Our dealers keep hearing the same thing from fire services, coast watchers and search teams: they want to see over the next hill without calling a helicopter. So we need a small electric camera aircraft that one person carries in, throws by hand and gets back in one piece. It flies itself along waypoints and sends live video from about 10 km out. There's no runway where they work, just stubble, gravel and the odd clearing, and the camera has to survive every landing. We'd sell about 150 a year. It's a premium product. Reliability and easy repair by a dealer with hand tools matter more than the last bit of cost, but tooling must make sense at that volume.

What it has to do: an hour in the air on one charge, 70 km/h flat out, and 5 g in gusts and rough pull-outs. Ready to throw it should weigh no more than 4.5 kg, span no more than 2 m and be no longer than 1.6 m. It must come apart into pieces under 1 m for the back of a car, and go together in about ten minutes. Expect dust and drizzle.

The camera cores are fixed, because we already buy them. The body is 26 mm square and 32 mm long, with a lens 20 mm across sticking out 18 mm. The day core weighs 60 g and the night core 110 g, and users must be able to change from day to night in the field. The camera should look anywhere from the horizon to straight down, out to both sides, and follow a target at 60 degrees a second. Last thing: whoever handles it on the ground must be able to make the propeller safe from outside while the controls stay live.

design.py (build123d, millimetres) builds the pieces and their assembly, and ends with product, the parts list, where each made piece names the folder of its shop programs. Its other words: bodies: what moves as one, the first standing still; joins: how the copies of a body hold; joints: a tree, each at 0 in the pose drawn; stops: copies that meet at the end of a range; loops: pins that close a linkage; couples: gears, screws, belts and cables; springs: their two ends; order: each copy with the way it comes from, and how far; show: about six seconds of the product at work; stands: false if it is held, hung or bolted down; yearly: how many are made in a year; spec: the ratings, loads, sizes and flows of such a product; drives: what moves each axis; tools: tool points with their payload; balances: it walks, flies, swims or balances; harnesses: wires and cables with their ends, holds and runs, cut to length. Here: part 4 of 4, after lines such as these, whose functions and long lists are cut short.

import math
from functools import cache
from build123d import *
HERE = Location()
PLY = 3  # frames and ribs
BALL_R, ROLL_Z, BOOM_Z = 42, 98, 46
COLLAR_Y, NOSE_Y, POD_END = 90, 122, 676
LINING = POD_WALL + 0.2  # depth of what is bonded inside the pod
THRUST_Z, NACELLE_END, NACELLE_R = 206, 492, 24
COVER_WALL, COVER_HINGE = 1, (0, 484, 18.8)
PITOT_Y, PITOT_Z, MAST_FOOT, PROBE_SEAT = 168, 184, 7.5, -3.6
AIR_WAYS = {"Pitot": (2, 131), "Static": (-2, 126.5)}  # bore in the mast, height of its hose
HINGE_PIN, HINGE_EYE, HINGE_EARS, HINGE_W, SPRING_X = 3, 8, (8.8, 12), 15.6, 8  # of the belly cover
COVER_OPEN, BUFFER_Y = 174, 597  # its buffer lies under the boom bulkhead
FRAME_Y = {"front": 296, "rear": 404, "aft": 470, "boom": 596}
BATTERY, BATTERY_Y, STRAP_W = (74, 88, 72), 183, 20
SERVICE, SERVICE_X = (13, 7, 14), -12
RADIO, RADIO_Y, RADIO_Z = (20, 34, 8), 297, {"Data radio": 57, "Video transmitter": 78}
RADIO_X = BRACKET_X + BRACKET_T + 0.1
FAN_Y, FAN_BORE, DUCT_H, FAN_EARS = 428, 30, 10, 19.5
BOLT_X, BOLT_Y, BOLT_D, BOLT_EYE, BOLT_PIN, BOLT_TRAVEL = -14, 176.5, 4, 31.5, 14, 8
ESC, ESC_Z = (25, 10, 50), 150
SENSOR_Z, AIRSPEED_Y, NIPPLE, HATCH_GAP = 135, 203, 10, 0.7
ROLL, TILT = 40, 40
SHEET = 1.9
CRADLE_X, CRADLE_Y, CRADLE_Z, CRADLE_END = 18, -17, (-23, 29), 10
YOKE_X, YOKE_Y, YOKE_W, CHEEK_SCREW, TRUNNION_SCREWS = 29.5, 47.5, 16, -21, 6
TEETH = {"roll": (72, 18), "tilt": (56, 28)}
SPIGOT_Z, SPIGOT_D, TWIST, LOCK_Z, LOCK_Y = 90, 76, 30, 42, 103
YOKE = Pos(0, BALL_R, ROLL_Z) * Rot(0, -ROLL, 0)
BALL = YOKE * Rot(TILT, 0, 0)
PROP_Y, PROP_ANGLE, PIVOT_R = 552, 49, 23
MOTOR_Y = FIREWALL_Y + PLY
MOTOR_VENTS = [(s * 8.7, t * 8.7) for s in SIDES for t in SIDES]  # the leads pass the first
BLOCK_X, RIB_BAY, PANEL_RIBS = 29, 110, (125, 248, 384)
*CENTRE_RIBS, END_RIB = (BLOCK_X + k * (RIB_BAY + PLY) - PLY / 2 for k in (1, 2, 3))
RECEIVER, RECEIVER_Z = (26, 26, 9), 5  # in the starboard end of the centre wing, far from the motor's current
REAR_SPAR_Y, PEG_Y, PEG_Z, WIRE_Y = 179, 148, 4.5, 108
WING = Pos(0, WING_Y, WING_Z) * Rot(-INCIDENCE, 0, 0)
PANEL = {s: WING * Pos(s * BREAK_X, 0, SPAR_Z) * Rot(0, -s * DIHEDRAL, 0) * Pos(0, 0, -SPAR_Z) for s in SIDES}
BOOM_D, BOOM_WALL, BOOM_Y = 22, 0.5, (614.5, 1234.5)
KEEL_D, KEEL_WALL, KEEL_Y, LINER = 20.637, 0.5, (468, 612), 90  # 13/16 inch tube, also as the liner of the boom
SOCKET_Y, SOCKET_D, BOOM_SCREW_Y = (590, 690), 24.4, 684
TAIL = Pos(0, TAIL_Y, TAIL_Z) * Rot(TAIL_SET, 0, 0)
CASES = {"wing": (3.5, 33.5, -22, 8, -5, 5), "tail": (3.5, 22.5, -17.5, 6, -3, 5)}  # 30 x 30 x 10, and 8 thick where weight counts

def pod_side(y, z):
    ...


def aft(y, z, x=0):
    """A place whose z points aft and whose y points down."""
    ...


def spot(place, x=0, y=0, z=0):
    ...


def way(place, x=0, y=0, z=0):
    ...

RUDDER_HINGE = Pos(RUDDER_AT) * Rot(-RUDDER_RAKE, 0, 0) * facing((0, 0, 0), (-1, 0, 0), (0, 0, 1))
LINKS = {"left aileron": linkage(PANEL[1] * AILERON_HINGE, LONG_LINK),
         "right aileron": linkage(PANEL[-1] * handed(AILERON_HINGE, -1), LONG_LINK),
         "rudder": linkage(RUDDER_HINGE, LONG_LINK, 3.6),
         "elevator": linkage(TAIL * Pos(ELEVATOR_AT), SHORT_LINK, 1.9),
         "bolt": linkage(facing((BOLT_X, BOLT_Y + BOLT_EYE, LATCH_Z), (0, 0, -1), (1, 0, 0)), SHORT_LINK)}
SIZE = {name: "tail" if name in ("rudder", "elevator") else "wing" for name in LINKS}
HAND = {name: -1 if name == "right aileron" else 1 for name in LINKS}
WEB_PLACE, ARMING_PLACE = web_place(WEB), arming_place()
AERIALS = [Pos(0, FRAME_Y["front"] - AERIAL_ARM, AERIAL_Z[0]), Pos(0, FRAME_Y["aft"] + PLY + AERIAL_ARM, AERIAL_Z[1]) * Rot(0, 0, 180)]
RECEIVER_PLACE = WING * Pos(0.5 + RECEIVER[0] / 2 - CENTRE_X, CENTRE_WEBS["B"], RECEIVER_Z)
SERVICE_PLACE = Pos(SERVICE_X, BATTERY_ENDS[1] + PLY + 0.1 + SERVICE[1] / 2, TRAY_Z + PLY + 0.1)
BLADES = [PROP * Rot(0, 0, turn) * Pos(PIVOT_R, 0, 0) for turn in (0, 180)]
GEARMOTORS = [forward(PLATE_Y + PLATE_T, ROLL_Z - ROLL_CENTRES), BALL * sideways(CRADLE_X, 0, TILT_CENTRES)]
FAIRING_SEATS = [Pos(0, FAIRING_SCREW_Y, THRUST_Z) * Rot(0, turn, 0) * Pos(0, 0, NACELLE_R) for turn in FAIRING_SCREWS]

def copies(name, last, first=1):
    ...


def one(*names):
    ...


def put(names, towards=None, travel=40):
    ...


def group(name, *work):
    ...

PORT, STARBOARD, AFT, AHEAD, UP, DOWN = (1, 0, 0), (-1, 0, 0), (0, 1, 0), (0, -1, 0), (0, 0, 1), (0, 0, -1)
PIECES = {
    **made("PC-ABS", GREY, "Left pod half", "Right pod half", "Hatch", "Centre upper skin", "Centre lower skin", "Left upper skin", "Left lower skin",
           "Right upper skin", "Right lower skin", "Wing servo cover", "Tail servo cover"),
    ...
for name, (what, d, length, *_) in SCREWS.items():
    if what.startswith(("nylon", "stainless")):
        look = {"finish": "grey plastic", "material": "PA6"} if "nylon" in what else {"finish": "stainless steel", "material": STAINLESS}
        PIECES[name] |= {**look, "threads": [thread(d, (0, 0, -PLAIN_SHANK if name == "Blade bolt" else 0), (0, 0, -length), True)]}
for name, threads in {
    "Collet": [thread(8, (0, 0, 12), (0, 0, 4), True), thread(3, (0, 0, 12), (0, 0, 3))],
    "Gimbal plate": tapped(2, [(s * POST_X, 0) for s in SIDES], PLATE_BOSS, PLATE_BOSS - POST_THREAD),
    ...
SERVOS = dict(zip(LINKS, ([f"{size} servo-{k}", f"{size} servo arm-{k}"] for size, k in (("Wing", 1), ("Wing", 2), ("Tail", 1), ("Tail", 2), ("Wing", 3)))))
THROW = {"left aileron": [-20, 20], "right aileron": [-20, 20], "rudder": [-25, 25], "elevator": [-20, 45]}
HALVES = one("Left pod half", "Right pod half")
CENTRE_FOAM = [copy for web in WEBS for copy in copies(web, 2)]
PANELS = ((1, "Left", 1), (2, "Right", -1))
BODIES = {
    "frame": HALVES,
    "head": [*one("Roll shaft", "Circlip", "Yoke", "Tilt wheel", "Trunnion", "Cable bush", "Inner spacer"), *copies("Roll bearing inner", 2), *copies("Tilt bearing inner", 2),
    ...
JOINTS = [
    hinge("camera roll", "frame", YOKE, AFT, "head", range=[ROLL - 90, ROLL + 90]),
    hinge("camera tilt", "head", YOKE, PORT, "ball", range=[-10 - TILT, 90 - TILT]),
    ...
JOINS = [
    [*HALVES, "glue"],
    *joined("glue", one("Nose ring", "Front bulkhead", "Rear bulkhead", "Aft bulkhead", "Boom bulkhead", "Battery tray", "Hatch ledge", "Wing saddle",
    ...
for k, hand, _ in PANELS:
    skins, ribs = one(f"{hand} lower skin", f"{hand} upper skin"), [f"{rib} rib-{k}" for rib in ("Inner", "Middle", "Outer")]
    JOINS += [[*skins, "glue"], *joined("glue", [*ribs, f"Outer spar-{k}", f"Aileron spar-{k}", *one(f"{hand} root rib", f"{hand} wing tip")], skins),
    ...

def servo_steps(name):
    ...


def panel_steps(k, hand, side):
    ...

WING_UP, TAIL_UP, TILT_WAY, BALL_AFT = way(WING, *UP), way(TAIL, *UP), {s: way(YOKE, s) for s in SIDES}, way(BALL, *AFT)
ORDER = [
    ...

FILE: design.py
    put("Belly rim-1", DOWN), put("Left scoop-1", PORT), put("Right scoop-1", STARBOARD), put("Motor controller-1", DOWN, 170),
    group("motor", put(one("Motor stator", "Motor rotor")), put("Firewall-1", AHEAD), put(copies("Motor screw", 4), AHEAD)),
    put("@motor", AFT), put(copies("Firewall screw", 4), AFT, 60), put("Motor fairing-1", AFT, 70),
    *(put(f"Fairing screw-{k}", way(place, *UP)) for k, place in enumerate(FAIRING_SEATS, 1)),
    group("floor", put("Floor-1"), put(copies("Floor insert", 12), UP), put(copies("Board post", 4) + copies("Damper", 4), UP),
          put([*one("Radio bracket", "Fan duct"), "Left servo frame-2"], UP), put(one(*RADIO_Z), PORT),
          put(one("Power board", "Autopilot board"), UP, 80), put(copies("Board screw", 8), UP),
          put(one("Fan housing", "Fan rotor"), UP), put(copies("Fan screw", 2), UP),
          put("Bolt guide-1", DOWN), put("Bolt-1", AHEAD), put("Bolt pin-1", STARBOARD), *servo_steps("bolt")),
    put("@floor", DOWN, 110), put(copies("Floor screw", 6), DOWN),
    group("airbag", put("Airbag panel-1"), put("Duct gasket-1", UP), put("Inlet flap-1", DOWN), put("Airbag-1", DOWN)),
    put("@airbag", DOWN), put(copies("Bag screw", 4), DOWN),
    group("cover", put("Belly cover-1"), put("Cover catch-1", UP), put("Cover hinge-1", DOWN)),
    {"put": ["@cover"], "path": [[0, -7, 0], [0, 0, -40]]}, put("Cover spring-1", AFT, 20), put("Cover pin-1", STARBOARD), put("Cover clip-1", AHEAD, 5),
    group("tail", put("Fin-1"), put("Boom-1", AHEAD, 90), put(one("Boom liner", "Boom key"), AHEAD, 110),
          put(["Insert-4", "Insert-5", "Tail peg-1"], TAIL_UP), {"put": one("Rudder"), "path": [way(RUDDER_HINGE, 0, 9), [0, 80, 0]]},
          put("Rudder wire-1", way(RUDDER_HINGE, *PORT), 170), put("Hinge screw-3", way(RUDDER_HINGE, *PORT)), *servo_steps("rudder")),
    put("@tail", AFT, 100), put("Boom screw-1", PORT),
    group("tailplane", put("Tailplane-1"), put("Elevator-1", way(TAIL, *AFT)), put("Elevator wire-1", PORT, 410), put("Hinge screw-4", PORT), *servo_steps("elevator")),
    put("@tailplane", TAIL_UP), put(copies("Tail screw", 2), TAIL_UP),
    group("nose",
          group("roll drive", put("Gimbal plate-1"), put(copies("Stop pin", 2), AHEAD),
                put(one("Roll bearing outer", "Roll bearing inner"), AFT), put(one("Outer spacer", "Inner spacer"), AFT),
                put(["Roll bearing outer-2", "Roll bearing inner-2"], AFT),
                put("Bearing retainer-1", AFT), put(one("Gearmotor", "Gearmotor shaft"), AFT),
                put(copies("Gearmotor screw", 2), AHEAD), put("Roll pinion-1", AHEAD), put("Roll shaft-1", AHEAD), put("Circlip-1", AFT),
                put(copies("Gimbal post", 2), AFT), put("Gimbal board-1", AFT), put(copies("Gimbal board screw", 2), AFT)),
          put("Nose collar-1"), put("@roll drive", AHEAD, 60), put(copies("Plate screw", 4), AHEAD), put("Yoke-1", AHEAD), put(copies("Yoke screw", 4), AHEAD),
          group("ball",
                group("cradle", put("Cradle-1"), *(put([f"Tilt bearing outer-{k}", f"Tilt bearing inner-{k}"], TILT_WAY[s]) for k, _, s in PANELS),
                      {"put": ["Gearmotor-2", "Gearmotor shaft-2"], "path": [way(BALL, -8.2), way(BALL, 0, 0, 30)]},
                      put(copies("Gearmotor screw", 4, 3), TILT_WAY[1]), put("Tilt pinion-1", TILT_WAY[1]), put("Tilt wheel-1", TILT_WAY[1]),
                      put("Trunnion-1", TILT_WAY[-1]), put("Cable bush-1", TILT_WAY[-1]), *(put(f"Tilt seal-{k}", TILT_WAY[s]) for k, _, s in PANELS),
                      put("Camera-1", BALL_AFT, 60), put(copies("Camera screw", 2), way(BALL, *AHEAD))),
                put("Ball front-1"), put("Window-1", BALL_AFT), put("@cradle", BALL_AFT, 60), put(copies("Cradle screw", 2), BALL_AFT),
                put("Ball rear-1", BALL_AFT), put(copies("Ball half screw", 4), BALL_AFT)),
          put("@ball", way(YOKE, *UP), 90), put(copies("Trunnion screw", 2), TILT_WAY[1]), put(copies("Trunnion screw", 4, 3), TILT_WAY[-1]),
          *(put(f"{piece}-{k}", TILT_WAY[s]) for k, _, s in PANELS for piece in ("Cheek", "Cheek screw"))),
    {**put("@nose", AHEAD), "turn": {"at": [0, NOSE_Y, SPIGOT_Z], "axis": AFT, "angle": TWIST}}, put("Nose screw-1", AHEAD),
    put("Collet-1", AFT), put("Collet cone-1", AFT),
    group("propeller", put("Propeller hub-1"), *(put(f"Propeller blade-{k}", way(place, *PORT)) for k, place in enumerate(BLADES, 1)),
          *(put(f"Blade {piece}-{k}", way(place, *side)) for k, place in enumerate(BLADES, 1) for piece, side in (("bolt", AFT), ("nut", AHEAD)))),
    put("@propeller", AFT), put("Hub nut-1", AFT), put("Spinner-1", AFT), put("Spinner screw-1", AFT),
    group("centre wing", put("Centre lower skin-1"), put(one("Centre spar", "Centre rear spar"), WING_UP),
          put([*copies("Centre rib", 4), *copies("End rib", 2), "Wing block-1"], WING_UP),
          put([*CENTRE_FOAM, *copies("Spar cap", 6), "Centre nose dowel-1"], WING_UP),
          put("Satellite receiver-1", STARBOARD), put("Centre upper skin-1", WING_UP)),
    put("@centre wing", WING_UP), put(copies("Saddle screw", 3), WING_UP),
    *(step for row in PANELS for step in panel_steps(*row)),
    put("Battery-1", UP, 100), {"put": one("Battery strap"), "in_place": "threaded"},
    group("hatch", put("Hatch-1"), put("Sensor pad-1", DOWN), put("Pitot mast-1", UP), put("Pitot tube-1", AHEAD),
          put(["Airspeed sensor-1", *copies("Hatch seal", 2)], DOWN)),
    put("@hatch", UP), put(copies("Hatch screw", 2), UP, 20), put("Arming key-1", way(ARMING_PLACE, *UP)),
]

# Signal sockets of each board: x, y, angle, and the nets from pin 1 on
LINK_NETS = ["+5V", "GND", "+6V", "GND", "+6V", "GND", "+5V_NOSE", "GND", "+12V", "GND", "AMPS", "VOLTS", "FAN", "BOLT"]
LINK_SOCKETS = {"Power board": ("J3", -5, 26.5), "Autopilot board": ("J1", -5, -26.5)}  # JST PHD 2x7, 3 A a contact
RECEIVER_NETS = ["+5V", "GND", "TO_GPS", "FROM_GPS", "SCL", "SDA"]
NOSE_NETS = ["+12V", "GND", "+5V_NOSE", "GND", "+5V_NOSE", "GND", "TO_NOSE", "FROM_NOSE", "TO_CAMERA", "FROM_CAMERA", "VIDEO", "GND"]
BATTERY_SOCKET, MOTOR_SOCKET, FAN_SOCKET = (12, -14), (12, 10), (10, 26)

SOCKETS = {
    "Power board": {"J5": (3, -26.5, 0, ["BOLT", "+6V_BOLT", "GND"])},
    "Autopilot board": {"J2": (19.5, -11.5, 90, NOSE_NETS),
                        "J3": (19.5, 10.5, 90, ["LEFT", "+6V_LEFT", "GND", "RIGHT", "+6V_RIGHT", "GND", *RECEIVER_NETS, ""]),
                        "J4": (-7, 26.5, 0, ["RUDDER", "+6V_RUDDER", "GND", "ELEVATOR", "+6V_ELEVATOR", "GND", ""]), "J5": (8, 26.5, 0, ["THROTTLE", "GND"]),
                        "J6": (-19.5, -5, 90, ["+5V", "GND", "SCL", "SDA", "", ""]), "J9": (-19.5, 8, 90, ["", "USB_DM", "USB_DP", "GND", ""]),
                        "J7": (10, -26.5, 0, ["+5V", "GND", "TO_RADIO", "FROM_RADIO"]), "J8": (-19.5, -17, 90, ["+12V", "GND", "VIDEO"])},
    "Gimbal board": {"J1": (13, 10, 0, NOSE_NETS),
                     "J2": (0, -17, 0, ["TILT+", "TILT-", "+3V3", "GND", "TILT_A", "TILT_B", "+12V", "GND", "VIDEO", "TO_CAMERA", "FROM_CAMERA"]),
                     "J3": (-16, 10, 0, ["ROLL+", "ROLL-", "+3V3", "GND", "ROLL_A", "ROLL_B"])},
}


# Rails: battery 14.8 V, 9 A in cruise, 21 A in a climb and 27 A for the seconds of the throw, on AWG12 silicone behind its 35 A fuse.
# The motor has its own 25 A fuse, which is the arming key: pulled from outside, it cuts the drive, and the controls stay alive.
# From the power board, behind a 5 A fuse, four converters: 5 V 0.75 A for autopilot, data radio and sensors (fuse 1.5 A); 5 V 0.8 A for the nose alone (1 A);
# 12 V 0.5 A for camera and video (1 A); 6 V 1.8 A, 3 A at most, with a 1.25 A fuse for each servo. The fan's 1.7 A has a 3 A fuse.
# "Link" takes these 3.85 A to the autopilot on five contacts and back on five, none over 0.9 A.
# Propeller motor: motor controller, by "Motor supply", "Throttle", "Motor phases" and "Motor lead". Fan: switch on the power board, by "Fan lead".
# Servos: autopilot outputs, by "Pylon", "Centre wing", "Boom", "Fin" and their own leads. Receiver: by "Pylon" and "Centre wing". Airspeed sensor: by "Hatch".
# The camera's own gyros and accelerometers give its line of sight, behind the play of the gears, so the head needs no homing run.
# Gear motors, encoders and camera: gimbal board, by "Nose", "Roll motor" and "Ball". Radios: by "Data", "Video" and two coaxial leads.
COLOURS = {"GND": "black", "+3V3": "orange", "+5V": "red", "+6V": "red", "+12V": "red", "VBAT": "red", "VMOTOR": "red", "ARMED": "red", "FAN+": "red", "FAN-": "black", "VIDEO": "yellow"}
POWER, PILOT, GIMBAL = SOCKETS
FINE, SIGNAL, SERVO_WIRE, HEAVY = "AWG30 PTFE", "AWG28 PTFE", "AWG26", "AWG12 silicone"


def nets(board, reference):
    return SOCKETS[board][reference][3]


def plug(board, reference):
    return {"board": f"{board}-1", "ref": reference}


def end(copy, by, at, out, row, place=HERE, **more):
    return {"on": copy, "by": by, "at": spot(place, *at), "out": way(place, *out), "row": way(place, *row), **more}


def inline(by, mate, at, out, row, place=HERE):
    return {"by": by, "mates": mate, "at": spot(place, *at), "out": way(place, *out), "row": way(place, *row)}


def fork(at, along, place=HERE):
    return {"at": spot(place, *at), "along": way(place, *along)}


def tape(copy, at, along=AFT, place=HERE):
    return {"by": "tape", "on": copy, **fork(at, along, place)}


def tie(copy, at, along, place, **more):
    return {"tie": copy, **fork(at, along, place), **more}


def wall_tape(side, y, z, d):
    """Holds a bundle of that diameter to the inside of the pod."""
    return tape(HALVES[side < 0], (side * (pod_side(y, z) - LINING - 0.6 * d), y, z), (side * (pod_side(y + 1, z) - pod_side(y, z)), 1, 0))


def led(place, *points):
    return [spot(place, *p) for p in points]


def wires(size, amps, first, second, names, skip=0):
    """Pin to pin, after so many pins of the first end; amps flow in supply and motor wires."""
    return [[net, f"{first}.{k + skip}", f"{second}.{k}", f"{size} {COLOURS.get(rail, 'white')}", amps if rail in COLOURS or net[-1] in "+-" else 0.01]
            for k, net in enumerate(names, 1) if (rail := net.split("_")[0])]


def phases(first, second):
    return [[net, f"{first}.{k}", f"{second}.{k}", "AWG14 silicone black", 16] for k, net in enumerate("UVW", 1)]


def harness(name, after, ends, holds, runs, strands=(), cables=()):
    return {"name": name, "after": after, "ends": ends, "holds": holds, "runs": runs, "wires": list(strands), "cables": list(cables)}


def servo_lead(name):
    _, x, y, *_ = CASES[SIZE[name]]
    return end(SERVOS[name][0], "lead", (HAND[name] * x, y + 5, 0), (HAND[name], 0, 0), AFT, LINKS[name]["servo"], pitch=1.1)


def radio_socket(radio, pins):
    return end(f"{radio}-1", f"JST GH {pins}", (RADIO_X + RADIO[2] / 2, RADIO_Y + RADIO[1] / 2, RADIO_Z[radio]), AFT, UP)


def coax(radio, k, holds, rest):
    """From a radio, to which it is taped, to its aerial."""
    x, z = RADIO_X + RADIO[2], RADIO_Z[radio] - 6
    return harness(f"{radio} aerial", "Motor controller-1",
                   {"radio": end(f"{radio}-1", "U.FL", (x, RADIO_Y - 12, z), PORT, UP, exit=AFT),
                    "aerial": end(f"Aerial-{k}", "lead", (0, 0, 0.2 - PLY), DOWN, PORT, AERIALS[k - 1])},
                   {"case": {**tape(f"{radio}-1", (x + 0.8, RADIO_Y + 10, z)), "after": "@floor"}, **holds}, [["radio", 21, "case", *rest, "aerial"]],
                   cables=[{"kind": "coax", "d": 1.13, "from": "radio", "to": "aerial"}])


WING_NETS, TAIL_NETS, HATCH_NETS, BALL_NETS = nets(PILOT, "J3"), nets(PILOT, "J4")[:6], nets(PILOT, "J6"), nets(GIMBAL, "J2")
ESC_Y, ESC_FOOT = FRAME_Y["rear"] + PLY + 0.1 + ESC[1] / 2, ESC_Z - ESC[2] / 2
BATTERY_PLUG, WING_PLUG, PANEL_PLUG, BOOM_PLUG, FIN_PLUG = (0, 242, 105), (0, WIRE_Y, -40), (360, WIRE_Y, 6), (0, 585, BOOM_Z), (0, 22, -26)
MOTOR_PLUG, MOTOR_LEADS = (4, 455, 192), aft(MOTOR_Y, THRUST_Z) * Pos(MOTOR_VENTS[0])
RUDDER_PLUG = (0, 1300, 140)
# Floor, motor, wings, boom and tailplane are plugged while held off, not after they are seated; their leads have the slack for it
HARNESSES = [
    harness("Battery lead", "Battery-1",
            {"cells": end("Battery-1", "lead", (-25, BATTERY_Y + BATTERY[1] / 2, 70), AFT, PORT, pitch=5), "plug": inline("XT60", "Supply.plug", BATTERY_PLUG, STARBOARD, AFT)}, {},
            [["cells", 75, [-32, 244, 88], "plug"]], wires(HEAVY, 21, "cells", "plug", ["GND", "VBAT"])),
    harness("Supply", "Board screw-1", {"plug": inline("XT60", "Battery lead.plug", BATTERY_PLUG, PORT, AFT), "board": plug(POWER, "J1")}, {},
            [["plug", 110, [30, 260, 104], [14, 288, 90], "board"]], wires(HEAVY, 21, "plug", "board", ["GND", "VBAT"])),
    harness("Motor supply", "Motor controller-1",
            {"board": {**plug(POWER, "J2"), "keyed": "male plug; the battery's is female"},
             "key": end("Arming socket-1", "lead", (0, 0, -14), DOWN, PORT, ARMING_PLACE, pitch=6),
             "controller": end("Motor controller-1", "lead", (6, ESC_Y, ESC_FOOT), DOWN, PORT, pitch=5)},
            {"fork": fork((0, 380, 96), AFT)},
            [["board", 95, [12, 335, 100], "fork", 52, "controller"], ["key", 55, "fork"]],
            [["GND", "board.1", "controller.1", f"{HEAVY} black", 20], ["VMOTOR", "board.2", "key.1", f"{HEAVY} red", 20], ["ARMED", "key.2", "controller.2", f"{HEAVY} red", 20]]),
    harness("Throttle", "Motor controller-1",
            {"board": plug(PILOT, "J5"), "controller": end("Motor controller-1", "lead", (-7, ESC_Y, ESC_FOOT), DOWN, PORT, pitch=1.1)}, {},
            [{"via": ["board", 150, [-4, 366, 85], "controller"], "cover": "twisted"}], wires(SIGNAL, 0.01, "board", "controller", nets(PILOT, "J5"))),
    harness("Motor phases", "Motor controller-1",
            {"controller": end("Motor controller-1", "lead", (0, ESC_Y + ESC[1] / 2, 150), AFT, PORT, pitch=6),
             "plug": inline("MR60", "Motor lead.plug", MOTOR_PLUG, AHEAD, PORT)}, {},
            [["controller", 115, [0, 448, 150], [0, 450, 170], [2, 424, 176], "plug"]], phases("controller", "plug")),
    harness("Motor lead", "@motor",
            {"plug": {**inline("MR60", "Motor phases.plug", MOTOR_PLUG, AFT, PORT), "fitted_in_place": True},  # soldered on once the leads are through the firewall
             "motor": end("Motor stator-1", "lead", (0, 0, 0), DOWN, PORT, MOTOR_LEADS, pins={str(k): spot(MOTOR_LEADS * Rot(0, 0, 120 * k), 1.8) for k in (1, 2, 3)})}, {},
            [["plug", 35, "motor"]], phases("plug", "motor")),
    harness("Link", "Board screw-1", {"power": plug(POWER, "J3"), "pilot": plug(PILOT, "J1")}, {},
            [["power", 55, [-5, 337.5, 72], "pilot"]], wires("AWG24 PTFE", 0.9, "power", "pilot", LINK_NETS)),
    harness("Bolt servo lead", SERVOS["bolt"][0], {"board": plug(POWER, "J5"), "servo": servo_lead("bolt")}, {},
            [{"via": ["board", 70, [12, 272, 58], [34, 264, 46], "servo"], "cover": "twisted"}], wires(SERVO_WIRE, 0.5, "board", "servo", nets(POWER, "J5"))),
    harness("Fan lead", "Fan screw-1",
            {"board": plug(POWER, "J4"), "fan": end("Fan housing-1", "lead", (0, FAN_Y - FAN_BORE / 2 - 1.5, 56), AHEAD, PORT, pitch=1.3)}, {},
            [{"via": ["board", 95, [4, 345, 64], [2, 395, 57], "fan"], "cover": "twisted"}], wires("AWG24", 1.7, "board", "fan", ["FAN+", "FAN-"])),
    harness("Data", "Board screw-1", {"board": plug(PILOT, "J7"), "radio": radio_socket("Data radio", 4)}, {},
            [{"via": ["board", 85, [0, 352, 68], [-24, 342, 60], "radio"], "cover": "twisted"}], wires(SIGNAL, 0.5, "board", "radio", nets(PILOT, "J7"))),
    harness("Video", "Board screw-1", {"board": plug(PILOT, "J8"), "radio": radio_socket("Video transmitter", 3)}, {},
            [{"via": ["board", 60, [-24, 345, 74], "radio"], "cover": "twisted"}], wires(SIGNAL, 0.35, "board", "radio", nets(PILOT, "J8"))),
    coax("Data radio", 1, {}, [125, [-20, 326, 66], [-16, 305, 92], [-2, 280, 100]]),
    coax("Video transmitter", 2, {"wall": wall_tape(-1, 388, 66, 1.2), "cone": wall_tape(-1, 440, 82, 1.2)},
         [125, [-22, 335, 84], [-38, 360, 52], "wall", 68, [-28, 405, 70], "cone", 75, [-6, 471, 72], [0, 486, 74]]),
    harness("Hatch", "Motor controller-1",
            {"board": plug(PILOT, "J6"), "airspeed": end("Airspeed sensor-1", "JST GH 4", (-10, AIRSPEED_Y, 130), STARBOARD, AFT)},
            {"wall": wall_tape(-1, 322, 108, 2), "sill": wall_tape(-1, 275, 104, 2)},
            [["board", 130, [-22, 378, 80], [-24, 362, 116], "wall", 62, [-22, 297, 108], "sill", 135, [-20, 250, 124], [-10, 228, 128], [-28, 214, 126], "airspeed"]],
            wires(SIGNAL, 0.01, "board", "airspeed", HATCH_NETS)),
    harness("Service", "Motor controller-1",
            {"board": plug(PILOT, "J9"), "socket": end("Service socket-1", "lead", (0, SERVICE[1] / 2, 5), AFT, PORT, SERVICE_PLACE, pitch=1.1)},
            {"case": {**tape("Video transmitter-1", (RADIO_X + RADIO[2] + 1, RADIO_Y - 8, RADIO_Z["Video transmitter"] + 6)), "after": "@floor"}},
            [{"via": ["board", 120, [-14, 366, 74], [-16, 325, 80], "case", 75, "socket"], "cover": "twisted"}], wires(SIGNAL, 0.01, "board", "socket", nets(PILOT, "J9"))),
    *(harness(f"{name} line", "Airspeed sensor-1",
              {"pad": end("Sensor pad-1", "fitting", (0, PITOT_Y + NIPPLE, z), AFT, PORT),
               "sensor": end("Airspeed sensor-1", "fitting", (0, AIRSPEED_Y - 8, z), AHEAD, PORT)}, {},
              [["pad", 17, "sensor"]], cables=[{"kind": "PU hose 4x2.5", "d": 4, "from": "pad", "to": "sensor"}]) for name, (_, z) in AIR_WAYS.items()),
    harness("Nose", "Motor controller-1", {"pilot": plug(PILOT, "J2"), "gimbal": plug(GIMBAL, "J1")}, {"rear": wall_tape(1, 325, 80, 3.3), "front": wall_tape(1, 215, 70, 3.3)},
            [["pilot", 115, [10, 350, 84], [38, 350, 58], "rear", 125, [35, 297, 75], "front", 145, [43, 172, 104], [42, 145, 88], [28, 134, 88], "gimbal"]],
            wires(SIGNAL, 0.15, "pilot", "gimbal", NOSE_NETS)[:2] + wires(SIGNAL, 0.4, "pilot", "gimbal", NOSE_NETS)[2:]),
    harness("Roll motor", "Plate screw-1",
            {"board": plug(GIMBAL, "J3"), "motor": end("Gearmotor-1", "JST SH 6", (0, -5, -25.7), AHEAD, PORT, GEARMOTORS[0])}, {},
            [["board", 55, [-16, 131, 78], [-9, 128, 60], "motor"]], wires(FINE, 0.3, "board", "motor", nets(GIMBAL, "J3"))),
    harness("Ball", "Camera screw-1",
            {"board": {**plug(GIMBAL, "J2"), "fitted_in_place": True, "after": "Trunnion screw-3"}, "camera": end("Camera-1", "JST SH 5", (0, CRADLE_Y + 32, 0), AFT, UP, BALL),
             "motor": end("Gearmotor-2", "JST SH 6", (6, 0, -25.7), PORT, AFT, GEARMOTORS[1])},
            {"base": tie("Yoke-1", (-19, YOKE_Y - 1.7, 3), (-1, 0, 0.3), YOKE, after="Trunnion screw-3"),
             "arm": tie("Yoke-1", (-YOKE_X - SHEET - 1.7, 20, 6), AHEAD, YOKE, after="Trunnion screw-3"), "core": tie("Camera-1", (-14.7, 13, 0), AFT, BALL)},
            [["board", 80, [0, 132, 107], *led(YOKE, (0, 76, 0), (0, 52, 0)), "base", 45, *led(YOKE, (-28, 40, 12), (-33, 31, 12)), "arm",
              60, *led(YOKE, (-37, 4, 4), (-31, 0, 0), (-18, 0, 0)), "core", 35, *led(BALL, (-8, 28, 0)), "camera"], ["core", 45, *led(BALL, (-12, 25, 13)), "motor"]],
            wires(FINE, 0.3, "board", "motor", BALL_NETS[:6]) + wires(FINE, 0.15, "board", "camera", BALL_NETS[6:], 6)),
    harness("Pylon", "Motor controller-1", {"board": plug(PILOT, "J3"), "wing": inline("DF11 2x6", "Centre wing.pylon", WING_PLUG, DOWN, AFT, WING)},
            {"wall": {**wall_tape(1, 385, 105, 4.4), "along": (-0.6, 0, 1)}},
            [["board", 125, [16, 372, 84], [28, 358, 76], [40, 372, 66], [43, 385, 86], "wall", 140, [14, 384, 122], [-8, 345, 122], "wing"]],
            wires(SERVO_WIRE, 0.5, "board", "wing", WING_NETS)[:6] + wires(SIGNAL, 0.05, "board", "wing", WING_NETS)[6:]),
    harness("Centre wing", "Satellite receiver-1",
            {"pylon": inline("DF11 2x6", "Pylon.wing", WING_PLUG, UP, AFT, WING),
             "receiver": end("Satellite receiver-1", "JST GH 6", (RECEIVER[0] / 2, 8, 4), PORT, AFT, RECEIVER_PLACE),
             **{hand: inline("SL 3", f"{hand} aileron lead.plug", (s * PANEL_PLUG[0], *PANEL_PLUG[1:]), (-s, 0, 0), AFT, WING) for _, hand, s in PANELS}},
            {"fork": fork((0, WIRE_Y, -6), UP, WING), "block": tape("Wing block-1", (1 - BLOCK_X, WIRE_Y - 17, 1.9), PORT, WING),
             **{f"{hand} {n}": tape(f"Centre rib-{2 * k - 2 + n}", (s * x, WIRE_Y, 2.4), PORT, WING) for k, hand, s in PANELS for n, x in enumerate(CENTRE_RIBS, 1)},
             **{f"Receiver {n}": tape(f"Centre rib-{2 + n}", (-x, WIRE_Y - 20, 2.4), PORT, WING) for n, x in enumerate(CENTRE_RIBS, 1)}},
            [["pylon", 30, "fork"], *(["fork", 148, *led(WING, (s * 9, WIRE_Y, 5)), f"{hand} 1", 114, f"{hand} 2", 101, hand] for _, hand, s in PANELS),
             ["fork", 42, *led(WING, (-6, WIRE_Y - 6, 5)), "block", 114, "Receiver 1", 114, "Receiver 2", 90, "receiver"]],
            wires(SERVO_WIRE, 0.5, "pylon", "Left", WING_NETS[:3]) + wires(SERVO_WIRE, 0.5, "pylon", "Right", WING_NETS[3:6], 3)
            + wires(SIGNAL, 0.05, "pylon", "receiver", RECEIVER_NETS, 6)),
    # An aileron servo's lead lies free between the two webs, and draws out through the servo's bay with its plug
    *(harness(f"{hand} aileron lead", f"Wing servo-{k}",
              {"plug": inline("SL 3", f"Centre wing.{hand}", (s * PANEL_PLUG[0], *PANEL_PLUG[1:]), (s, 0, 0), AFT, WING), "servo": servo_lead(f"{hand.lower()} aileron")}, {},
              [["plug", 240, *led(PANEL[s], *((s * x, y, 5) for x, y in ((15, 106), (42, 128), (74, 106), (104, 133), (PANEL_RIBS[0], 124)))), "servo"]],
              wires(SERVO_WIRE, 0.5, "plug", "servo", WING_NETS[3 * k - 3:3 * k])) for k, hand, s in PANELS),
    harness("Boom", "Motor controller-1", {"board": plug(PILOT, "J4"), "tail": inline("SL 6", "Fin.pod", BOOM_PLUG, AHEAD, PORT)}, {"wall": wall_tape(-1, 425, 92, 3)},
            [["board", 110, [-14, 380, 78], [-24, 390, 96], [-27, 405, 88], "wall"],
             {"via": ["wall", 310, [-12, 440, 116], [10, 432, 120], [30, 430, 92], [28, 446, 56], [4, 458, 96], [-24, 454, 66], [-8, 456, 46], [0, KEEL_Y[0] + 4, BOOM_Z], "tail"], "cover": "braid"}],
            wires(SIGNAL, 0.4, "board", "tail", TAIL_NETS)),
    harness("Fin", SERVOS["rudder"][0],
            {"pod": {**inline("SL 6", "Boom.tail", BOOM_PLUG, AFT, PORT), "fitted_in_place": True},
             "rudder": inline("PicoBlade 3", "Rudder lead.plug", RUDDER_PLUG, AFT, UP), "top": inline("PicoBlade 3", "Elevator lead.plug", FIN_PLUG, DOWN, AFT, TAIL)},
            {"fork": fork((0, 1264, 100), (0, 0.2, 1))},
            [{"via": ["pod", 720, [0, BOOM_SCREW_Y, BOOM_Z], [0, BOOM_Y[1], BOOM_Z], [0, 1256, 64], "fork"], "cover": "braid"},
             ["fork", 125, [-1, 1280, 150], [-1, 1322, 150], "rudder"], ["fork", 165, [2, 1280, 165], [2, 1322, 166], "top"]],
            wires(SIGNAL, 0.4, "pod", "rudder", TAIL_NETS[:3]) + wires(SIGNAL, 0.4, "pod", "top", TAIL_NETS[3:], 3)),
    harness("Rudder lead", SERVOS["rudder"][0], {"plug": inline("PicoBlade 3", "Fin.rudder", RUDDER_PLUG, AHEAD, UP), "servo": servo_lead("rudder")}, {},
            [["plug", 28, "servo"]], wires(SIGNAL, 0.4, "plug", "servo", TAIL_NETS[:3])),
    harness("Elevator lead", SERVOS["elevator"][0], {"plug": inline("PicoBlade 3", "Fin.top", FIN_PLUG, UP, AFT, TAIL), "servo": servo_lead("elevator")}, {},
            [["plug", 55, *led(TAIL, (-1, 24, -3)), "servo"]], wires(SIGNAL, 0.4, "plug", "servo", TAIL_NETS[3:])),
]

SERVO_TORQUE = {"wing": {"rated": 0.17, "peak": 0.52}, "tail": {"rated": 0.12, "peak": 0.38}}  # N m at 6 V

product = {
    "name": "Hand-launched reconnaissance aircraft, 1.8 m span",
    "yearly": 150,
    "pieces": PIECES,
    "bodies": BODIES,
    "joins": JOINS,
    "joints": JOINTS,
    "stops": [{"joint": "bolt", "at": at, "between": one("Bolt pin", "Bolt guide")} for at in (0, BOLT_TRAVEL)]
             + [{"joint": "cover", "at": COVER_OPEN, "between": one("Belly cover", "Cover buffer")}],
    "springs": [{"copy": "Cover spring-1", "from": ["frame", spot(Pos(COVER_HINGE), -SPRING_X, -6.8, 3.7)], "to": ["cover", spot(Pos(COVER_HINGE), SPRING_X, -9, -3.3)]}],
    "loops": [{"between": [f"{name} rod", name], "at": spot(link["rod"], 0, link["link"]), "axis": way(link["rod"], *PORT)} for name, link in LINKS.items()],
    "couples": [{"follows": "roll pinion", "drive": "camera roll", "ratio": -TEETH["roll"][0] / TEETH["roll"][1], "between": one("Roll pinion", "Roll shaft")},
                {"follows": "tilt pinion", "drive": "camera tilt", "ratio": TEETH["tilt"][0] / TEETH["tilt"][1], "between": one("Tilt pinion", "Tilt wheel")}],
    "drives": [{"joint": "camera roll", "by": ["Gearmotor-1", "Gearmotor shaft-1"], "rated": 0.2, "peak": 0.7, "speed": 90},
               {"joint": "camera tilt", "by": ["Gearmotor-2", "Gearmotor shaft-2"], "rated": 0.1, "peak": 0.35, "speed": 90},
               {"joint": "propeller", "by": one("Motor stator", "Motor rotor"), "rated": 0.25, "peak": 0.38, "speed": 69000},
               {"joint": "fan", "by": one("Fan housing", "Fan rotor"), "rated": 0.004, "peak": 0.008, "speed": 240000},
               *({"joint": name, "by": SERVOS[name], **SERVO_TORQUE[SIZE[name]], "speed": 400} for name in THROW),
               {"joint": "bolt", "by": SERVOS["bolt"], "rated": 11, "peak": 34, "speed": 90}],
    "tools": [{"on": "Camera-1", "at": spot(BALL), "payload_kg": 0.11}],
    "balances": True,
    "stands": False,  # thrown by hand; it has no undercarriage
    "harnesses": HARNESSES,
    "order": ORDER,
    "show": [{"move": {"propeller": 1080, "camera roll": ROLL, "camera tilt": -TILT, "elevator": -15}, "seconds": 1.2},
             {"move": {"propeller": 2160, "camera roll": ROLL + 60, "camera tilt": 20, "left aileron": 20, "right aileron": -20, "rudder": 25, "elevator": 10}, "seconds": 1.3},
             {"move": {"propeller": 3240, "camera roll": -20, "camera tilt": 45, "left aileron": -20, "right aileron": 20, "rudder": -25}, "seconds": 1.5},
             {"move": {"propeller": 3600 - PROP_ANGLE, "camera roll": ROLL, "camera tilt": -TILT, "left aileron": 0, "right aileron": 0, "rudder": 0,
                       "elevator": 45, "bolt": BOLT_TRAVEL}, "seconds": 1.1},
             {"move": {"cover": COVER_OPEN, "fan": 1800, "blade 1": 85, "blade 2": 85}, "seconds": 1.2}],
    "spec": {"size": [1800, 1440, None], "grams": 3400, "volts": 14.8, "watts": 125, "run_hours": 1},
}
